Our packing and assembly carts roll on 100 mm swivel casters and drift while people work at them.
We need a foot-operated floor lock that bolts under the cart, between the casters, and holds it in place.

1. Volume: 20,000 a year.
2. Mounting: it bolts under flat frame pads of 130 x 115 mm, on either of our caster patterns, 92 x 66.7 mm or 76.2 x 76.2 mm, with 3/8 inch or M10 bolts. The bolt ends reach up to 15 mm below the part they clamp, and nothing may strike them.
3. Height: the pads stand 140 to 144 mm above the floor, depending on the floor and on caster wear. The lock must set anywhere in that range.
4. Hold: a sideways push of 180 N on dry concrete, from any direction. Some floors are vinyl, so the set lock may press on them with 0.2 MPa at most.
5. Setting: one foot, 250 N at most. It stays set until someone frees it, even if the cart is lifted.
6. Release: with a toe, from the left or the right, 60 N at most, whether the toe pushes forward or down.
7. Once released, it lifts itself at least 12 mm clear of the floor.
8. Space between the casters: 240 mm across and 180 mm fore and aft, for every position of the lock.
9. People will stand on the pedal of a set lock. It must take 700 N there without damage.
10. Use: indoors, on mopped floors, about 20 settings a day for five years. Whatever wears against the floor must be replaceable with hand tools while the lock stays on the cart.
11. The maker will be a caster and cart-hardware firm. It has machining, presswork, tube and wire work, welding and assembly, and suppliers for castings, forgings, cold heading, springs, rubber and plastic moulding, and plating.

## Design

## What the floor and the foot allow

With rubber on dry concrete I assume a friction of 0.6, so a 180 N push needs 180 / 0.6 = 300 N on the floor. That force must be there with the frame at 144 mm, and it must not become unmanageable at 140 mm. The foot has 250 N to give.

A plunger pushed straight down and caught by a latch is the simplest lock. It loses at once: the foot would have to supply the 300 N and also stretch the spring that later lifts the plunger, about 350 N in all. The foot needs leverage that grows as the force grows, which is what a toggle gives. A toggle also latches by itself once its knee passes centre.

A rigid toggle would leave the 4 mm of height variation to the rubber. A 5 mm sole cannot be squeezed by 4 mm, so a steel spring has to take up the difference.

## A toggle around two sliding tubes

An outer tube hangs from the mounting plate and an inner tube, the leg, slides in it. A short link turns on a bolt through the outer tube, and the pedal turns on a bolt through the leg. They meet at two riveted knees. Pressing the tread straightens link and pedal and drives the leg down.

The free height is 146 mm, so the floor is always 2 to 6 mm nearer than the foot wants to go. The stroke is 20 mm.

The bolts stand 71 mm apart when set and 51 mm when folded. Two equal arms would each swing about 44 degrees, which is too much for a tread. With 23.5 mm in the link and 47.5 mm in the pedal, the link swings 71 degrees and the pedal only 29. The tread is then nearly level when up and slopes 28 degrees when set.

## Where the pad force comes from

The upper bolt runs in a 12 mm sleeve that can rise in two slots of the outer tube. Above it sit a seat and the load spring: 3.2 mm wire, 37 N/mm, compressed 8 mm on assembly for about 295 N. The pivots lose about 0.6 mm in play. The pad force is therefore 295 + 37 x 1.4 = 347 N at 144 mm and 295 + 37 x 5.4 = 495 N at 140 mm.

The seat's stem meets the plate after 6.5 mm of rise. The spring is then 20 mm long, against 16 mm solid, and gives about 535 N.

Setting is hardest at 140 mm. At first contact both springs together resist with 334 N, the leg moves 42 mm per radian of pedal, and the foot's lever is 71 mm: 334 x 42 / 71 = 198 N before friction. I estimate 220 to 245 N with it.

## Staying set, and letting go

The knee stops 1.2 mm past the line of the bolts, where a bridge behind the link meets the outer tube. The floor's force then presses the bridge harder onto the tube. Off the floor, the return spring does the same with 48 N. The hanging weight takes about 7 N off that, which leaves 41 N x 1.8 mm = 74 N mm, and the release bar's own weight turns the other way with 1.7 N x 15.5 mm = 26 N mm.

A bar across the back of the link frees the lock. Its ends reach around to the pedal's side, 44 mm below the upper bolt and 65 mm ahead of it. At 140 mm the toggle holds with 543 N x 1.8 mm = 980 N mm. That is 22 N for a forward push and 15 N for a downward one, before friction. Ends only 18 mm ahead would need 54 N for the downward push, and an estimated 90 to 180 N with friction. Twice the travel past centre would double both, so I keep it small.

The bar's legs stand about 144 mm apart beside the tread's upper edge, which leaves a 110 mm shoe 17 mm on each side.

The return spring is hooked over the sleeve and the lower bolt, inside the tubes. It still pulls 1.7 N/mm x 8.2 mm = 14 N with the foot up, against about 9 N of lifted weight. The leg's top then stops on the spring seat.

## Standing on the pedal

At the tread's outer edge, 700 N x 97 mm / 47.5 mm puts 1,430 N on the knees. The bridge spans the height of the knees, so this force goes almost straight into the tube. The 3 mm bridge alone would yield. The 9.5 mm release bar welded along its back could carry all the bending at 1,430 x 38.8 / 4 / 84 = 165 MPa, and it is S355. The pedal's arms see 350 N x 67 mm / 240 mm³ = 98 MPa.

## A plate for two bolt patterns

Four slanted slots, 11 mm wide, join the hole positions of the two patterns. The plate is 115 x 102 mm, which leaves at least 6 mm of steel beyond the slots' ends, equal to its thickness and enough for piercing and blanking in one die.

## Making 20,000 a year

- Link and pedal: 3 mm DC01 from progressive dies. Both are dished around their bolts. The link's bosses run 0.4 mm from the tube and hold the cheeks 1.9 mm off it, so the rivet tails pass.
- Plate and foot disc: blanked S235.
- Tubes, collar, sleeve and spacers: sawn from S235 tube, then slotted or drilled where needed. The outer tube's bore is 0.4 mm over the leg, which calls for drawn tube.
- Rivets, spring seat and pivot bolts: cold headed. The bolts have a plain 8 mm shank and an M6 tip, so the nut tightens on a shoulder and the pivots stay free.
- Release bar: bent four times in one plane.
- Pad: natural rubber, moulded and bonded onto the disc.
- Steel parts are zinc plated after welding. The springs are phosphated and oiled.

Bought parts are the M6 lock nuts and washers, and the foot's M5 x 40 screw and lock nut.

## Closing it up from below

1. Weld tube to plate, bar to link and collar to disc. Plate them, then mould the pad onto the foot.
2. Rivet pedal to link.
3. Drop the load spring and seat into the outer tube, then press them past the slots with the leg.
4. Drop in the return spring and pass the sleeve through slots, fork and hook.
5. Fit the toggle and the upper bolt.
6. Draw the lower hook down through the leg's open end and pass the lower bolt through arms, spacers, leg and hook.
7. Fit the foot and its cross screw.

The foot has to come off for step 6, and that also makes it the spare part.

## Check against the brief

- Volume, 20,000 a year: the processes suit it; not costed.
- Patterns and frame pad: met, 115 x 102 mm.
- Bolt ends of 15 mm: met. The released bar still clears ends 16.5 mm long, by less than 1 mm, so longer bolts must go in head down.
- Setting from 140 to 144 mm: to be tested at 140 mm. It needs 5.4 mm of the 6.5 mm of float there, which leaves 1.1 mm for the tolerances of all pieces that make up the height.
- Hold of 180 N: to be tested; 0.6 x 347 = 208 N at the worst height.
- Floor pressure: met by the lock alone, which puts 535 N on a 95 mm circle, or 0.08 MPa. Likely missed while someone stands on the pedal: spread evenly, 1,235 N gives 0.17 MPa, or 0.18 MPa with a load spring a tenth strong. But a person at the tread's outer edge also pushes the lower bolt sideways with 1,430 N, which tips the leg in its play, and a load only 2 mm off the pad's centre already puts 0.17 x (1 + 8 x 2 / 95) = 0.20 MPa under its edge. With the strong spring it is 0.21 MPa, a miss, so the disc must grow or the leg be guided more closely. A 70 mm circle would be 1.2 N lighter to lift, but would then press with 0.32 MPa.
- Setting force: to be tested, estimated at 220 to 245 N. A load spring a tenth strong adds 30 x 42 / 71 = 18 N and could pass the 250 N, so the spring needs a closer tolerance or less preload.
- Staying set: to be tested. With 1.2 mm past centre, the bridge's position must be held closely, and every lock is cycled in a rig.
- Release at 60 N: by estimate missed for a forward push, to be tested for a downward one. I estimate 25 to 50 N over the range of heights for a push straight down on the bar's ends (180 x 18 / 65 at worst). A forward push has only 44 mm of lever, so the same friction takes it to 180 x 18 / 44 = 74 N, over the limit. Only the outer 27 mm of each end lies at least 54 mm ahead of the bolt, where 180 x 18 / 54 = 60 N is enough; a toe that presses further in needs more. The ends must become longer and lie more than 54 mm below the bolt, or the friction must come down.
- Lift: to be tested. The foot rises 14 mm with the frame at 140 mm, but the return spring's 14 N has about 9 N to lift, before friction.
- Space: met, 210 mm across and 155 mm fore and aft.
- 700 N on the pedal: to be tested; the stresses above are moderate, but the forked top of the leg could come near its yield where it bears on the outer tube; that stress has to be worked out before production. The release bar is no step: a toe on one end pushes 118 mm from the bridge, so the bar yields at about 355 x 84 / 118 = 250 N. The 60 N of a release bends it with 84 MPa.
- Five years of use and mopping: to be tested.
- Replaceable wear part: to be tested. One cross screw frees the foot, but the pad's lip lies only 5 mm below the screw's axis and begins 26 mm out from the collar, so an 8 mm socket longer than 25 mm has to press into the rubber.

One more trade-off: the set leg is only 28 mm inside the outer tube, so the pad can shift about 2 mm fore and aft. The tube cannot be longer, as its end is 3 mm above the leg's spacers when the foot is up.

design.py (build123d, millimetres) builds the pieces and their assembly, and ends with product, the parts list, where each made piece names the folder of its shop programs. Its other words: bodies: what moves as one, the first standing still; joins: how the copies of a body hold; joints: a tree, each at 0 in the pose drawn; holds_by: the pair that keeps a setting, or hand, or load; stops: copies that meet at the end of a range; loops: pins that close a linkage; springs: their two ends; order: each copy with the way it comes from, and how far; show: about six seconds of the product at work; stands: false if it is held, hung or bolted down; mounted: what a wall, door or bench holds; carries: the load of its use; yearly: how many are made in a year; spec: the ratings, loads, sizes and flows of such a product.

FILE: design.py
"""Foot-operated toggle floor lock, 4 inch size, extended and latched."""
from math import acos, asin, cos, degrees, hypot, radians, sin, tan

from build123d import *


# Top plate; its slots take the caster patterns 3-5/8 x 2-5/8 in and 3 x 3 in, for 3/8 in or M10 bolts
HEIGHT = 146
PLATE_L, PLATE_W, PLATE_T, PLATE_R, PLATE_ROLL = 115, 102, 6, 14, 0.4  # the upper edge's roll is only as large as tumbling leaves it
PATTERNS, MOUNT_SLOT = ((92, 66.7), (76.2, 76.2)), 11

# Toggle: the knee stands past the line of the two bolts. Pivots, slots and tubes are greased
UPPER_Z, KNEE_Z, LOWER_Z, OVER_CENTRE = 106, 82.5, 35, 1.2
STROKE = 20  # the rod then stays clear of mounting nuts and bolt ends 16.5 long
END_PLAY = 0.4  # a side, between tube, link, pedal and bolt

# Pivot bolts, class 8.8: all eyes turn on the plain shank, and the nut draws its washer onto the shoulder with 5 N m
FLATS, HEAD_H = 13, 5.3
BOLT_D, BOLT_HOLE, THREAD_D, THREAD_L, THREAD_PITCH = 8, 8.2, 6, 11, 1
WASHER_D, WASHER_HOLE, WASHER_T = 12, 6.4, 1.6  # ISO 7089 M6
NUTS = {6: (10, 5.2, 1.8), 5: (8, 4.7, 1.5)}  # ISO 10511: flats, height of hexagon and of collar

# Tubes
TUBE_D, TUBE_L = 32, 76
TUBE_WALL = 3.1  # drawn tube with no seam in its bore, 0.4 over the leg
SLOT_W, SLOT_RISE = 13, 9.5
LEG_D = 25.4
LEG_WALL, FORK_DEPTH = 3, 13  # with the foot up, the fork passes the sleeve and stops on the spring seat
SLEEVE_D, SLEEVE_WALL, SLEEVE_L, SPACER_L = 12, 1.8, 32.5, 6.8  # the sleeve rides in the slots and carries both springs

# Link and pedal, of one sheet, each dished round its bolt
SHEET, BEND_R = 3, 2
DISH_D, DISH_H, DISH_R = 15.5, 1.5, 2  # the link's dish is crisp, the pedal's is blended
EYE = 11.5  # from a pivot to the end of its arm
CHEEK_W, BRIDGE_DROP = 28, 14  # the bridge behind the tube stops the knee and carries the rod
ARM_W, THROAT_R, TOE = 27, 17, 4  # the arms run out to the tread's corners over TOE
TREAD_X, TREAD_Z, TREAD_L, TREAD_SLOPE = -54, 50, 49, 28  # its upper edge, length and slope

# Release rod
ROD_D, ROD_SPAN, ROD_R, ROD_CHAMFER = 9.5, 210, 24, 1
ROD_Z, ROD_BACK = 79, 81  # the straight behind the link, from corner to corner
ROD_REACH, ROD_SPLAY, ROD_DIP = 90.5, 65, 11  # the legs run forward, outward and down

# Knee rivets, semi-tubular: the tail is rolled over with too little force to swell the shoulder
RIVET_HEAD_D, RIVET_HEAD_H = 11.5, 2
SHOULDER_D, SHANK_D, TAIL_D, TAIL_H, TAIL_BORE, TAIL_DEPTH = 8, 6, 8.5, 1, 4.2, 1.8
KNEE_HOLE, SHANK_HOLE = 8.2, 6.2

# Foot: it comes off the leg, which opens the way to the return spring's hook and makes the pad a spare
PAD_D, PAD_H, PAD_SOLE_D, PAD_LIP_D, PAD_PARTING, PAD_R, PAD_DRAFT = 104, 12, 97, 84, 7, 3.5, 0.5
DISC_D, DISC_T, DISC_Z = 95, 4, 5
BOSS_D, BOSS_H = 34, 2  # a pressed boss under the collar's weld, whose bead is left undrawn
COLLAR_H, SCREW_Z = 11, 6  # a ring of the outer tube's stock, and its cross screw over the boss
SCREW_D, SCREW_L, SCREW_HEAD_H, SCREW_HOLE = 5, 40, 3.5, 5.5  # ISO 4017 M5

# Load spring: 37 N/mm, preloaded to 295 N; with 0.6 mm lost in the pivots, a floor 4 mm nearer gets 420 N
# Return spring: 14 N with the foot up, 48 N with it down. The seat's stem keeps the load spring from going solid
LOAD_WIRE, LOAD_D, LOAD_COILS, LOAD_FREE = 3.2, 24.5, 3, 34.5
RETURN_WIRE, RETURN_D, RETURN_COILS, RETURN_FREE = 1.7, 17, 14, 54.5
SEAT_D, SEAT_T, STEM_D, HOOK_ROOM_D, HOOK_ROOM_H, FLOAT = 25, 1.5, 16, 13, 2.5, 6.5

# Sizes that follow
TUBE_TOP = HEIGHT - PLATE_T
TUBE_Z = TUBE_TOP - TUBE_L
LEG_Z = DISC_Z + DISC_T + BOSS_H
SLOT_Z = UPPER_Z + (SLOT_W - SLEEVE_D) / 2  # centre of the slot's lower end
LINK_Y = TUBE_D / 2 + END_PLAY + DISH_H + SHEET  # outer faces of the cheeks
PEDAL_Y = LINK_Y + END_PLAY + SHEET  # outer faces of the arms
BRIDGE_X = TUBE_D / 2 + SHEET  # back of the bridge
LINK_KNEE = (-OVER_CENTRE, KNEE_Z - UPPER_Z)
PEDAL_KNEE = (-OVER_CENTRE, KNEE_Z - LOWER_Z)
TREAD_TOP = (TREAD_X, TREAD_Z - LOWER_Z)
SHOULDER_L = SHEET + 2 * END_PLAY
SEAT_Z = UPPER_Z + SLEEVE_D / 2
SEAT_H = TUBE_TOP - SEAT_Z - FLOAT
LOAD_L = TUBE_TOP - SEAT_Z - SEAT_T
RETURN_Z = LOWER_Z - (BOLT_D + RETURN_WIRE) / 2
RETURN_L = UPPER_Z + (SLEEVE_D + RETURN_WIRE) / 2 - RETURN_Z
THREAD_BLANK = THREAD_D - 0.65 * THREAD_PITCH
LEG_L = SEAT_Z - STROKE - LEG_Z
UPPER_SHANK, LOWER_SHANK = (2 * (y - DISH_H + END_PLAY) for y in (LINK_Y, PEDAL_Y))
ON_END = (Align.CENTER, Align.CENTER, Align.MIN)
TREAD = Plane((TREAD_TOP[0], 0, TREAD_TOP[1]), x_dir=(cos(radians(TREAD_SLOPE)), 0, sin(radians(TREAD_SLOPE))),
              z_dir=(-sin(radians(TREAD_SLOPE)), 0, cos(radians(TREAD_SLOPE))))


def mount_slots():
    """The two end centres of each slot in the plate."""
    return [[(sx * x / 2, sy * y / 2) for x, y in PATTERNS] for sx in (1, -1) for sy in (1, -1)]


def tube(d, wall, length):
    with BuildPart() as part:
        with BuildSketch():
            Circle(d / 2)
            Circle(d / 2 - wall, mode=Mode.SUBTRACT)
        extrude(amount=length)
    return part.part


def rounded(corners):
    """A face with these corners, given as (x, y, radius)."""
    with BuildSketch() as sketch:
        with BuildLine():
            FilletPolyline(*[c[:2] for c in corners], radius=[c[2] for c in corners], close=True)
        make_face()
    return sketch.face()


def revolved(corners):
    with BuildPart() as part:
        with BuildSketch(Plane.XZ):
            add(rounded(corners))
        revolve(axis=Axis.Z)
    return part.part


def dish(y, blend=0):
    """The boss, and the hollow behind it, pressed inward in a wall whose outer face lies at -y."""
    top, rim = DISH_D / 2, DISH_D / 2 + DISH_H
    punch = revolved([(0, -1, 0), (rim + 1, -1, 0), (rim + 1, 0, 0), (rim, 0, blend), (top, DISH_H, blend), (0, DISH_H, 0)])
    return [Plane((0, depth - y, 0), z_dir=(0, 1, 0)) * punch for depth in (SHEET, 0)]


def make_top_plate():
    with BuildPart() as plate:
        with BuildSketch():
            RectangleRounded(PLATE_L, PLATE_W, PLATE_R)
            for a, b in mount_slots():
                SlotArc(Edge.make_line(a, b), MOUNT_SLOT, mode=Mode.SUBTRACT)
        extrude(amount=PLATE_T)
        fillet(plate.faces().sort_by(Axis.Z)[-1].outer_wire().edges(), PLATE_ROLL)
    return plate.part


def make_outer_tube():
    with BuildPart() as outer:
        add(tube(TUBE_D, TUBE_WALL, TUBE_L))
        with BuildSketch(Plane.XZ), Locations((0, SLOT_Z - TUBE_Z + SLOT_RISE / 2)):
            SlotCenterToCenter(SLOT_RISE, SLOT_W, rotation=90)
        extrude(amount=TUBE_D, both=True, mode=Mode.SUBTRACT)
    return outer.part


def make_inner_tube():
    with BuildPart() as leg:
        add(tube(LEG_D, LEG_WALL, LEG_L))
        with BuildSketch(Plane.XZ):
            with Locations((0, LEG_L)):
                SlotOverall(2 * FORK_DEPTH, SLOT_W, rotation=90)
            with Locations((0, LOWER_Z - LEG_Z)):
                Circle(BOLT_HOLE / 2)
        extrude(amount=LEG_D, both=True, mode=Mode.SUBTRACT)
        with Locations(Plane.YZ.shift_origin((0, 0, SCREW_Z))):
            Hole(SCREW_HOLE / 2)
    return leg.part


def make_foot_collar():
    with BuildPart() as collar:
        add(tube(TUBE_D, TUBE_WALL, COLLAR_H))
        with Locations(Plane.YZ.shift_origin((0, 0, SCREW_Z))):
            Hole(SCREW_HOLE / 2)
    return collar.part


def disc_face(z):
    """Half of a face of the foot disc at height z, from the rim inward and over the boss."""
    return [(DISC_D / 2, z, 0), (BOSS_D / 2 + BOSS_H, z, 0), (BOSS_D / 2, z + BOSS_H, 0), (0, z + BOSS_H, 0)]


def make_foot_disc():
    return revolved(disc_face(DISC_T) + disc_face(0)[::-1])


def make_pad():
    """A sole under the disc, and a lip over its rim."""
    rim, lip, deck = PAD_D / 2, PAD_LIP_D / 2, DISC_Z + DISC_T
    return revolved([(0, 0, 0), (PAD_SOLE_D / 2, 0, 1.5), (rim, PAD_PARTING, 0), (rim - PAD_DRAFT, PAD_H, PAD_R),
                     (lip + PAD_DRAFT, PAD_H, 1.5), (lip, deck, 0), (DISC_D / 2, deck, 0), *disc_face(DISC_Z)])


def cheek_outline():
    """A cheek of the link from the side, about the upper bolt: corners as (x, z, radius)."""
    back = TUBE_D / 2 - BEND_R
    front, foot = back - CHEEK_W, LINK_KNEE[1] - EYE
    return [(back, EYE, CHEEK_W / 2), (front, EYE, CHEEK_W / 2), (front, foot, EYE), (back, foot, 0)]


def arm_outline():
    """An arm of the pedal from the side, about the lower bolt: corners as (x, z, radius)."""
    drop, front, top = SHEET + BEND_R, EYE - ARM_W, PEDAL_KNEE[1] + EYE
    heel, toe = (TREAD.from_local_coords((u, 0, -drop)) for u in (0, TOE - TREAD_L))
    return [(toe.X, toe.Z, 0), (EYE, -EYE, EYE), (EYE, top, ARM_W / 2), (front, top, ARM_W / 2), (front, heel.Z, THROAT_R), (heel.X, heel.Z, 0)]


def fold(half_width):
    """Section of the web and the two bends of a U, its outer face on y = 0."""
    with BuildSketch() as section:
        for less, mode in ((0, Mode.ADD), (SHEET, Mode.SUBTRACT)):
            with Locations((0, -half_width)):
                RectangleRounded(2 * (half_width - less), 2 * (half_width - less), SHEET + BEND_R - less, mode=mode)
        split(bisect_by=Plane.XZ.offset(SHEET + BEND_R), keep=Keep.BOTTOM)
    return section.sketch


def make_link():
    boss, hollow = dish(LINK_Y)
    with BuildPart() as link:
        with BuildSketch(Plane.XZ.offset(LINK_Y)):
            add(rounded(cheek_outline()))
            with Locations(LINK_KNEE):
                Circle(SHANK_HOLE / 2, mode=Mode.SUBTRACT)
        extrude(amount=SHEET, dir=(0, 1, 0))
        add(boss)
        add(hollow, mode=Mode.SUBTRACT)
        mirror(about=Plane.XZ)
        with BuildSketch(Plane((BRIDGE_X, 0, -BRIDGE_DROP), x_dir=(0, 1, 0), z_dir=(0, 0, -1))):
            add(fold(LINK_Y))
        extrude(amount=EYE - LINK_KNEE[1] - BRIDGE_DROP)
        with Locations(Plane.XZ):
            Hole(BOLT_HOLE / 2)
    return link.part


def make_pedal():
    boss, hollow = dish(PEDAL_Y, DISH_R)
    outer = SHEET + BEND_R
    toe = Plane(TREAD.from_local_coords((-TREAD_L, outer - PEDAL_Y, -outer)), x_dir=TREAD.z_dir, z_dir=TREAD.x_dir)
    with BuildSketch(toe) as corner:
        Rectangle(2 * outer, 2 * outer, align=Align.MIN)
    with BuildPart() as pedal:
        with BuildSketch(Plane(TREAD.origin, x_dir=(0, -1, 0), z_dir=-TREAD.x_dir)):
            add(fold(PEDAL_Y))
        extrude(amount=TREAD_L)
        add(Solid.extrude_linear_with_rotation(corner.sketch.face(), toe.origin, toe.z_dir * TOE, 90), mode=Mode.SUBTRACT)
        split(bisect_by=Plane.XZ)
        with BuildSketch(Plane.XZ.offset(PEDAL_Y)):
            add(rounded(arm_outline()))
            with Locations(PEDAL_KNEE):
                Circle(KNEE_HOLE / 2, mode=Mode.SUBTRACT)
        extrude(amount=SHEET, dir=(0, 1, 0))
        add(boss)
        add(hollow, mode=Mode.SUBTRACT)
        mirror(about=Plane.XZ)
        with Locations(Plane.XZ):
            Hole(BOLT_HOLE / 2)
    return pedal.part


def make_release_rod():
    """Its middle lies along y; the legs reach to -x."""
    knee = ROD_BACK / 2 + ROD_REACH / tan(radians(ROD_SPLAY))
    half = [(0, ROD_BACK / 2), (-ROD_REACH, knee), (-ROD_REACH, ROD_SPAN / 2)]
    with BuildPart() as rod:
        with BuildLine() as path:
            FilletPolyline(*[(x, -y) for x, y in half[::-1]], *half, radius=ROD_R)
        with BuildSketch(Plane((-ROD_REACH, -ROD_SPAN / 2, 0), z_dir=(0, 1, 0))):
            Circle(ROD_D / 2)
        sweep(path=path.line)
        chamfer(rod.faces().filter_by(Plane.XZ).edges(), ROD_CHAMFER)
    return rod.part


def rivet_section(tail_d=TAIL_D, tail_h=TAIL_H):
    """Half section as (radius, z, rounding). The shoulder ends at z = 0, on the cheek; the tail is rolled over inside it."""
    head, shoulder, shank, tail, bore = RIVET_HEAD_D / 2, SHOULDER_D / 2, SHANK_D / 2, tail_d / 2, TAIL_BORE / 2
    top, end, floor = SHOULDER_L + RIVET_HEAD_H, -SHEET - tail_h, TAIL_DEPTH - TAIL_H - SHEET
    rolled = [(shank, -SHEET, 0), (tail, -SHEET, 0)] if tail > shank else []
    return [(0, top, 0), (head, top, 0.5), (head, SHOULDER_L, 0.2), (shoulder, SHOULDER_L, 0.2), (shoulder, 0, 0), (shank, 0, 0),
            *rolled, (tail, end, 0.3), (bore, end, 0.3), (bore, floor, 0.5), (0, floor, 0)]


def seat_section():
    flange, stem, room = SEAT_D / 2, STEM_D / 2, HOOK_ROOM_D / 2
    return [(0, SEAT_H, 0), (stem, SEAT_H, 1), (stem, SEAT_T, 0.8), (flange, SEAT_T, 0.4), (flange, 0, 0.4),
            (room, 0, 0.4), (room, HOOK_ROOM_H, 1), (0, HOOK_ROOM_H, 0)]


def make_knee_rivet():
    return revolved(rivet_section())


def make_spring_seat():
    return revolved(seat_section())


def make_pivot_sleeve():
    return tube(SLEEVE_D, SLEEVE_WALL, SLEEVE_L)


def make_spacer():
    return tube(SLEEVE_D, SLEEVE_WALL, SPACER_L)


def make_load_spring():
    return tube(LOAD_D, LOAD_WIRE, LOAD_L)  # five coils, drawn as a tube


def make_return_spring():
    """The coils as a tube, with a hook round the lower bolt and one round the pivot sleeve."""
    r = (RETURN_D - RETURN_WIRE) / 2
    with BuildPart() as spring:
        with BuildLine(Plane.XZ) as hook:
            Line((-r, 3 * r), (-r, r))
            CenterArc((0, r), r, 180, 180)
        with BuildSketch(Plane((r, 0, r))):
            Circle(RETURN_WIRE / 2 - 0.01)
        sweep(path=hook.line)
        mirror(about=Plane.XY.offset(RETURN_L / 2))
        with Locations((0, 0, 2 * r)):
            add(tube(RETURN_D, RETURN_WIRE, RETURN_L - 4 * r))
        Cylinder(RETURN_D, RETURN_L, align=ON_END, mode=Mode.INTERSECT)  # the hooks end at the middle of their wire
    return spring.part


def hexagon(flats, height):
    """A head or nut with its corners turned off."""
    with BuildPart() as part:
        Cylinder(flats * 0.58, height, align=ON_END)
        chamfer(part.edges().filter_by(GeomType.CIRCLE), flats / 13)
        with BuildSketch():
            RegularPolygon(flats / 2, 6, major_radius=False)
        extrude(amount=height, mode=Mode.INTERSECT)
    return part.part


def shank_section(length, thread_d=THREAD_D):
    """Half section of a pivot bolt below its head. The thread runs out under the washer."""
    shank, neck, thread, tip = BOLT_D / 2, THREAD_BLANK / 2, thread_d / 2, -length - THREAD_L
    rolled = [(neck, -length - THREAD_PITCH, 0), (thread, -length - THREAD_PITCH, 0)] if thread > neck else []
    return [(shank, 0, 0), (shank, -length, 0), (neck, -length, 0), *rolled, (thread, tip, 0.5), (0, tip, 0)]


def pivot_bolt(length):
    with BuildPart() as bolt:
        add(hexagon(FLATS, HEAD_H))
        add(revolved([(0, 0, 0), *shank_section(length)]))
    return bolt.part


def make_upper_bolt():
    return pivot_bolt(UPPER_SHANK)


def make_lower_bolt():
    return pivot_bolt(LOWER_SHANK)


def make_foot_screw():
    with BuildPart() as screw:
        add(hexagon(NUTS[SCREW_D][0], SCREW_HEAD_H))
        with BuildSketch():
            Circle(SCREW_D / 2)
        extrude(amount=-SCREW_L)
        chamfer(screw.edges().sort_by(Axis.Z)[0], 0.6)
    return screw.part


def make_washer():
    return tube(WASHER_D, (WASHER_D - WASHER_HOLE) / 2, WASHER_T)


def make_lock_nut(d):
    """With its nylon collar."""
    flats, height, collar = NUTS[d]
    with BuildPart() as nut:
        add(hexagon(flats, height))
        with Locations((0, 0, height)):
            Cone(0.47 * flats, 0.4 * flats, collar, align=ON_END)
        Hole(d / 2)
    return nut.part


if __name__ == "__main__":
    NEAR, FAR = Rot(90, 0, 0), Rot(-90, 0, 0)  # a piece's z toward -y and +y
    rivet, spacer, washer, nut = make_knee_rivet(), make_spacer(), make_washer(), make_lock_nut(THREAD_D)
    assembly = Compound(children=[
        Pos(0, 0, TUBE_TOP) * make_top_plate(),  # Top plate-1
        Pos(0, 0, TUBE_Z) * make_outer_tube(),  # Outer tube-1
        Pos(0, 0, SEAT_Z + SEAT_T) * make_load_spring(),  # Load spring-1
        Pos(0, 0, SEAT_Z) * make_spring_seat(),  # Spring seat-1
        Pos(0, -SLEEVE_L / 2, UPPER_Z) * FAR * make_pivot_sleeve(),  # Pivot sleeve-1
        Pos(0, -UPPER_SHANK / 2, UPPER_Z) * NEAR * Rot(0, 0, 30) * make_upper_bolt(),  # Upper bolt-1
        Pos(0, UPPER_SHANK / 2, UPPER_Z) * FAR * washer,  # Washer-1
        Pos(0, UPPER_SHANK / 2 + WASHER_T, UPPER_Z) * FAR * nut,  # Lock nut-1
        Pos(0, 0, UPPER_Z) * make_link(),  # Link-1
        Pos(BRIDGE_X + ROD_D / 2, 0, ROD_Z) * Rot(0, -ROD_DIP, 0) * make_release_rod(),  # Release rod-1
        *[Pos(-OVER_CENTRE, 0, KNEE_Z) * side * Pos(0, 0, LINK_Y) * rivet for side in (NEAR, FAR)],  # Knee rivet
        Pos(0, 0, LOWER_Z) * make_pedal(),  # Pedal-1
        Pos(0, 0, RETURN_Z) * make_return_spring(),  # Return spring-1
        Pos(0, 0, LEG_Z) * make_inner_tube(),  # Inner tube-1
        *[Pos(0, 0, LOWER_Z) * side * Pos(0, 0, LEG_D / 2) * spacer for side in (NEAR, FAR)],  # Spacer
        Pos(0, -LOWER_SHANK / 2, LOWER_Z) * NEAR * make_lower_bolt(),  # Lower bolt-1
        Pos(0, LOWER_SHANK / 2, LOWER_Z) * FAR * washer,  # Washer-2
        Pos(0, LOWER_SHANK / 2 + WASHER_T, LOWER_Z) * FAR * nut,  # Lock nut-2
        Pos(0, 0, LEG_Z) * make_foot_collar(),  # Foot collar-1
        Pos(-TUBE_D / 2, 0, LEG_Z + SCREW_Z) * Rot(0, -90, 0) * Rot(0, 0, 30) * make_foot_screw(),  # Foot screw-1
        Pos(TUBE_D / 2, 0, LEG_Z + SCREW_Z) * Rot(0, 90, 0) * Rot(0, 0, 30) * make_lock_nut(SCREW_D),  # Foot nut-1
        Pos(0, 0, DISC_Z) * make_foot_disc(),  # Foot disc-1
        Location() * make_pad(),  # Pad-1
    ])


def made(name, material="mild steel S235", finish="zinc steel", **more):
    return {name: {"folder": name.lower().replace(" ", "_"), "material": material, "finish": finish, **more}}


UPPER, KNEE, LOWER = [0, 0, UPPER_Z], [-OVER_CENTRE, 0, KNEE_Z], [0, 0, LOWER_Z]
X, Y, Z, DOWN = [1, 0, 0], [0, 1, 0], [0, 0, 1], [0, 0, -1]
SHORT, LONG, FOLDED = hypot(*LINK_KNEE), hypot(*PEDAL_KNEE), UPPER_Z - LOWER_Z - STROKE
SPREAD = acos((SHORT**2 + FOLDED**2 - LONG**2) / (2 * SHORT * FOLDED))  # of the link from upright, with the foot up
SWING = degrees(SPREAD + asin(OVER_CENTRE / SHORT))
TIP = degrees(asin(SHORT * sin(SPREAD) / LONG) + asin(OVER_CENTRE / LONG))
PAD_LOAD, GRIP = 600, 0.6  # the load spring at the end of its travel and a tenth strong, and rubber on concrete
ROD_TOE = [BRIDGE_X + ROD_D / 2 - ROD_REACH * cos(radians(ROD_DIP)), 12 - ROD_SPAN / 2, ROD_Z - ROD_REACH * sin(radians(ROD_DIP))]

product = {
    "name": "Toggle floor lock",
    "yearly": 20000,

    "pieces": {
        **made("Top plate"), **made("Outer tube"), **made("Inner tube"), **made("Foot disc"), **made("Foot collar"),
        **made("Release rod", "structural steel S355"), **made("Pivot sleeve"), **made("Spacer"),
        **made("Link", "steel DC01"), **made("Pedal", "steel DC01"),
        **made("Knee rivet", "cold-heading steel C10C", set=True), **made("Spring seat", "cold-heading steel C10C"),
        **made("Load spring", "spring steel", "blackened steel"), **made("Return spring", "spring steel", "blackened steel"),  # phosphated and oiled
        **made("Pad", "rubber NR", "black rubber"),
        **made("Upper bolt", "bolt steel 23MnB4"), **made("Lower bolt", "bolt steel 23MnB4"),
        "Washer": {"bought": f"ISO7089 M{THREAD_D}"},
        "Lock nut": {"bought": f"ISO10511 M{THREAD_D}"},
        "Foot screw": {"bought": f"ISO4017 M{SCREW_D}x{SCREW_L}"},
        "Foot nut": {"bought": f"ISO10511 M{SCREW_D}"},
    },
    "bodies": {
        "frame": ["Top plate-1", "Outer tube-1"],
        "pivot": ["Pivot sleeve-1", "Spring seat-1", "Load spring-1", "Upper bolt-1", "Washer-1", "Lock nut-1"],  # only the spring's lower end moves with the seat, which it holds on the sleeve
        "link": ["Link-1", "Release rod-1", "Knee rivet-1", "Knee rivet-2"],
        "pedal": ["Pedal-1"],
        "leg": ["Inner tube-1", "Spacer-1", "Spacer-2", "Lower bolt-1", "Washer-2", "Lock nut-2",
                "Foot collar-1", "Foot screw-1", "Foot nut-1", "Foot disc-1", "Pad-1"],
    },
    "joins": [
        ["Outer tube-1", "Top plate-1", "weld"],  # MIG fillet
        ["Foot collar-1", "Foot disc-1", "weld"],  # two MIG fillets, which stop short of the cross screw
        ["Release rod-1", "Link-1", "weld"],  # MIG, along the rod on the bridge
        ["Pad-1", "Foot disc-1", "overmould"],  # bonded as it cures
        ["Knee rivet-1", "Link-1", "stake"], ["Knee rivet-2", "Link-1", "stake"],
    ],

    "joints": [
        {"name": "float", "type": "slide", "on": "frame", "moves": "pivot", "at": UPPER, "axis": Z, "range": [0, FLOAT]},
        # Folded, the return spring presses the leg on the seat; latched, both springs press the bridge on the tube, past centre
        {"name": "release", "type": "hinge", "on": "pivot", "moves": "link", "at": UPPER, "axis": [0, -1, 0], "range": [0, SWING],
         "holds_by": ["Inner tube-1", "Spring seat-1"]},
        # The leg slides in the outer tube; its STROKE, which the toggle sets, is counted from the floating pivot
        {"name": "lift", "type": "slide", "on": "pivot", "moves": "leg", "at": [0, 0, TUBE_Z], "axis": Z},
        {"name": "tread", "type": "hinge", "on": "leg", "moves": "pedal", "at": LOWER, "axis": Y, "range": [0, TIP]},
    ],
    "loops": [{"between": ["pedal", "link"], "at": KNEE, "axis": Y}],
    "stops": [
        {"joint": "release", "at": 0, "between": ["Link-1", "Outer tube-1"]},
        {"joint": "release", "at": SWING, "between": ["Inner tube-1", "Spring seat-1"]},
        {"joint": "tread", "at": 0, "between": ["Link-1", "Outer tube-1"]},
        {"joint": "tread", "at": TIP, "between": ["Inner tube-1", "Spring seat-1"]},
        {"joint": "float", "at": 0, "between": ["Pivot sleeve-1", "Outer tube-1"]},
        {"joint": "float", "at": FLOAT, "between": ["Spring seat-1", "Top plate-1"]},
    ],
    "springs": [
        {"copy": "Load spring-1", "from": ["pivot", [0, 0, SEAT_Z + SEAT_T]], "to": ["frame", [0, 0, TUBE_TOP]]},
        {"copy": "Return spring-1", "from": ["leg", [0, 0, RETURN_Z]], "to": ["pivot", [0, 0, RETURN_Z + RETURN_L]]},
    ],
    "order": [
        {"put": ["Top plate-1"]},
        {"put": ["Outer tube-1"], "from": DOWN, "travel": 20},
        {"put": ["Load spring-1"], "from": DOWN, "travel": 90},
        {"put": ["Spring seat-1"], "from": DOWN, "travel": 90},
        {"put": ["Inner tube-1"], "from": DOWN, "travel": 40},  # a press on its open end drives the seat in, past the slots
        {"put": ["Return spring-1"], "from": DOWN, "travel": 110},  # drops through the leg, which centres its hook in the seat; it is still slack
        {"put": ["Pivot sleeve-1"], "from": [0, -1, 0], "travel": 40},  # on a pointed pilot, through slots, fork and hook
        {"group": "toggle", "steps": [
            {"put": ["Link-1"]},
            {"put": ["Release rod-1"], "from": X, "travel": 110},
            {"put": ["Pedal-1"], "from": [-1, 0, 0], "travel": 50},
            {"put": ["Knee rivet-1"], "from": [0, -1, 0], "travel": 15},  # both tails are rolled over on a split horn between the cheeks
            {"put": ["Knee rivet-2"], "from": Y, "travel": 15}]},
        {"put": ["@toggle"], "from": DOWN, "travel": 100},
        {"put": ["Upper bolt-1"], "from": [0, -1, 0], "travel": 60},
        {"put": ["Washer-1"], "from": Y, "travel": 20},
        {"put": ["Lock nut-1"], "from": Y, "travel": 20},
        {"put": ["Spacer-1", "Spacer-2"], "from": X, "travel": 30},
        {"put": ["Lower bolt-1"], "from": [0, -1, 0], "travel": 70},  # a puller in the leg's open end draws the lower hook to the hole; the toggle is then folded
        {"put": ["Washer-2"], "from": Y, "travel": 20},
        {"put": ["Lock nut-2"], "from": Y, "travel": 20},
        {"group": "foot", "steps": [
            {"put": ["Foot disc-1"]},
            {"put": ["Foot collar-1"], "from": Z, "travel": 20},
            {"put": ["Pad-1"], "from": DOWN, "travel": 20}]},  # moulded on after welding and plating, not pushed on
        {"put": ["@foot"], "from": DOWN, "travel": 20},
        {"put": ["Foot screw-1"], "from": [-1, 0, 0], "travel": 45},
        {"put": ["Foot nut-1"], "from": X, "travel": 15},
    ],
    "show": [
        {"move": {"release": SWING}, "seconds": 1.2},  # a toe on the rod: the foot springs up
        {"move": {"release": SWING}, "seconds": 0.6},
        {"move": {"release": 0}, "seconds": 2.2},  # the pedal goes down and the knee passes centre
        {"move": {"float": 4}, "seconds": 1},
        {"move": {"float": 0}, "seconds": 1},
    ],
    "carries": [{"on": ["Pad-1"], "newtons": PAD_LOAD, "way": Z}],
    "spec": {
        "size": [None, ROD_SPAN, HEIGHT], "grams": 1750, "mates": [["Top plate-1", "holes 76.2"]],
        "loads": [{"on": "Pad-1", "newtons": PAD_LOAD, "way": Z, "at": [0, 0, 0]},
                  {"on": "Pad-1", "newtons": PAD_LOAD * GRIP, "way": X, "at": [0, 0, 0]},
                  {"joint": "tread", "newtons": 700},
                  {"on": "Release rod-1", "newtons": 200, "way": DOWN, "at": ROD_TOE}],
        "work": [{"drive": "tread", "by": "foot", "out": "lift", "travel": STROKE}],
    },
    "stands": False,
    "mounted": ["Top plate-1"],
}
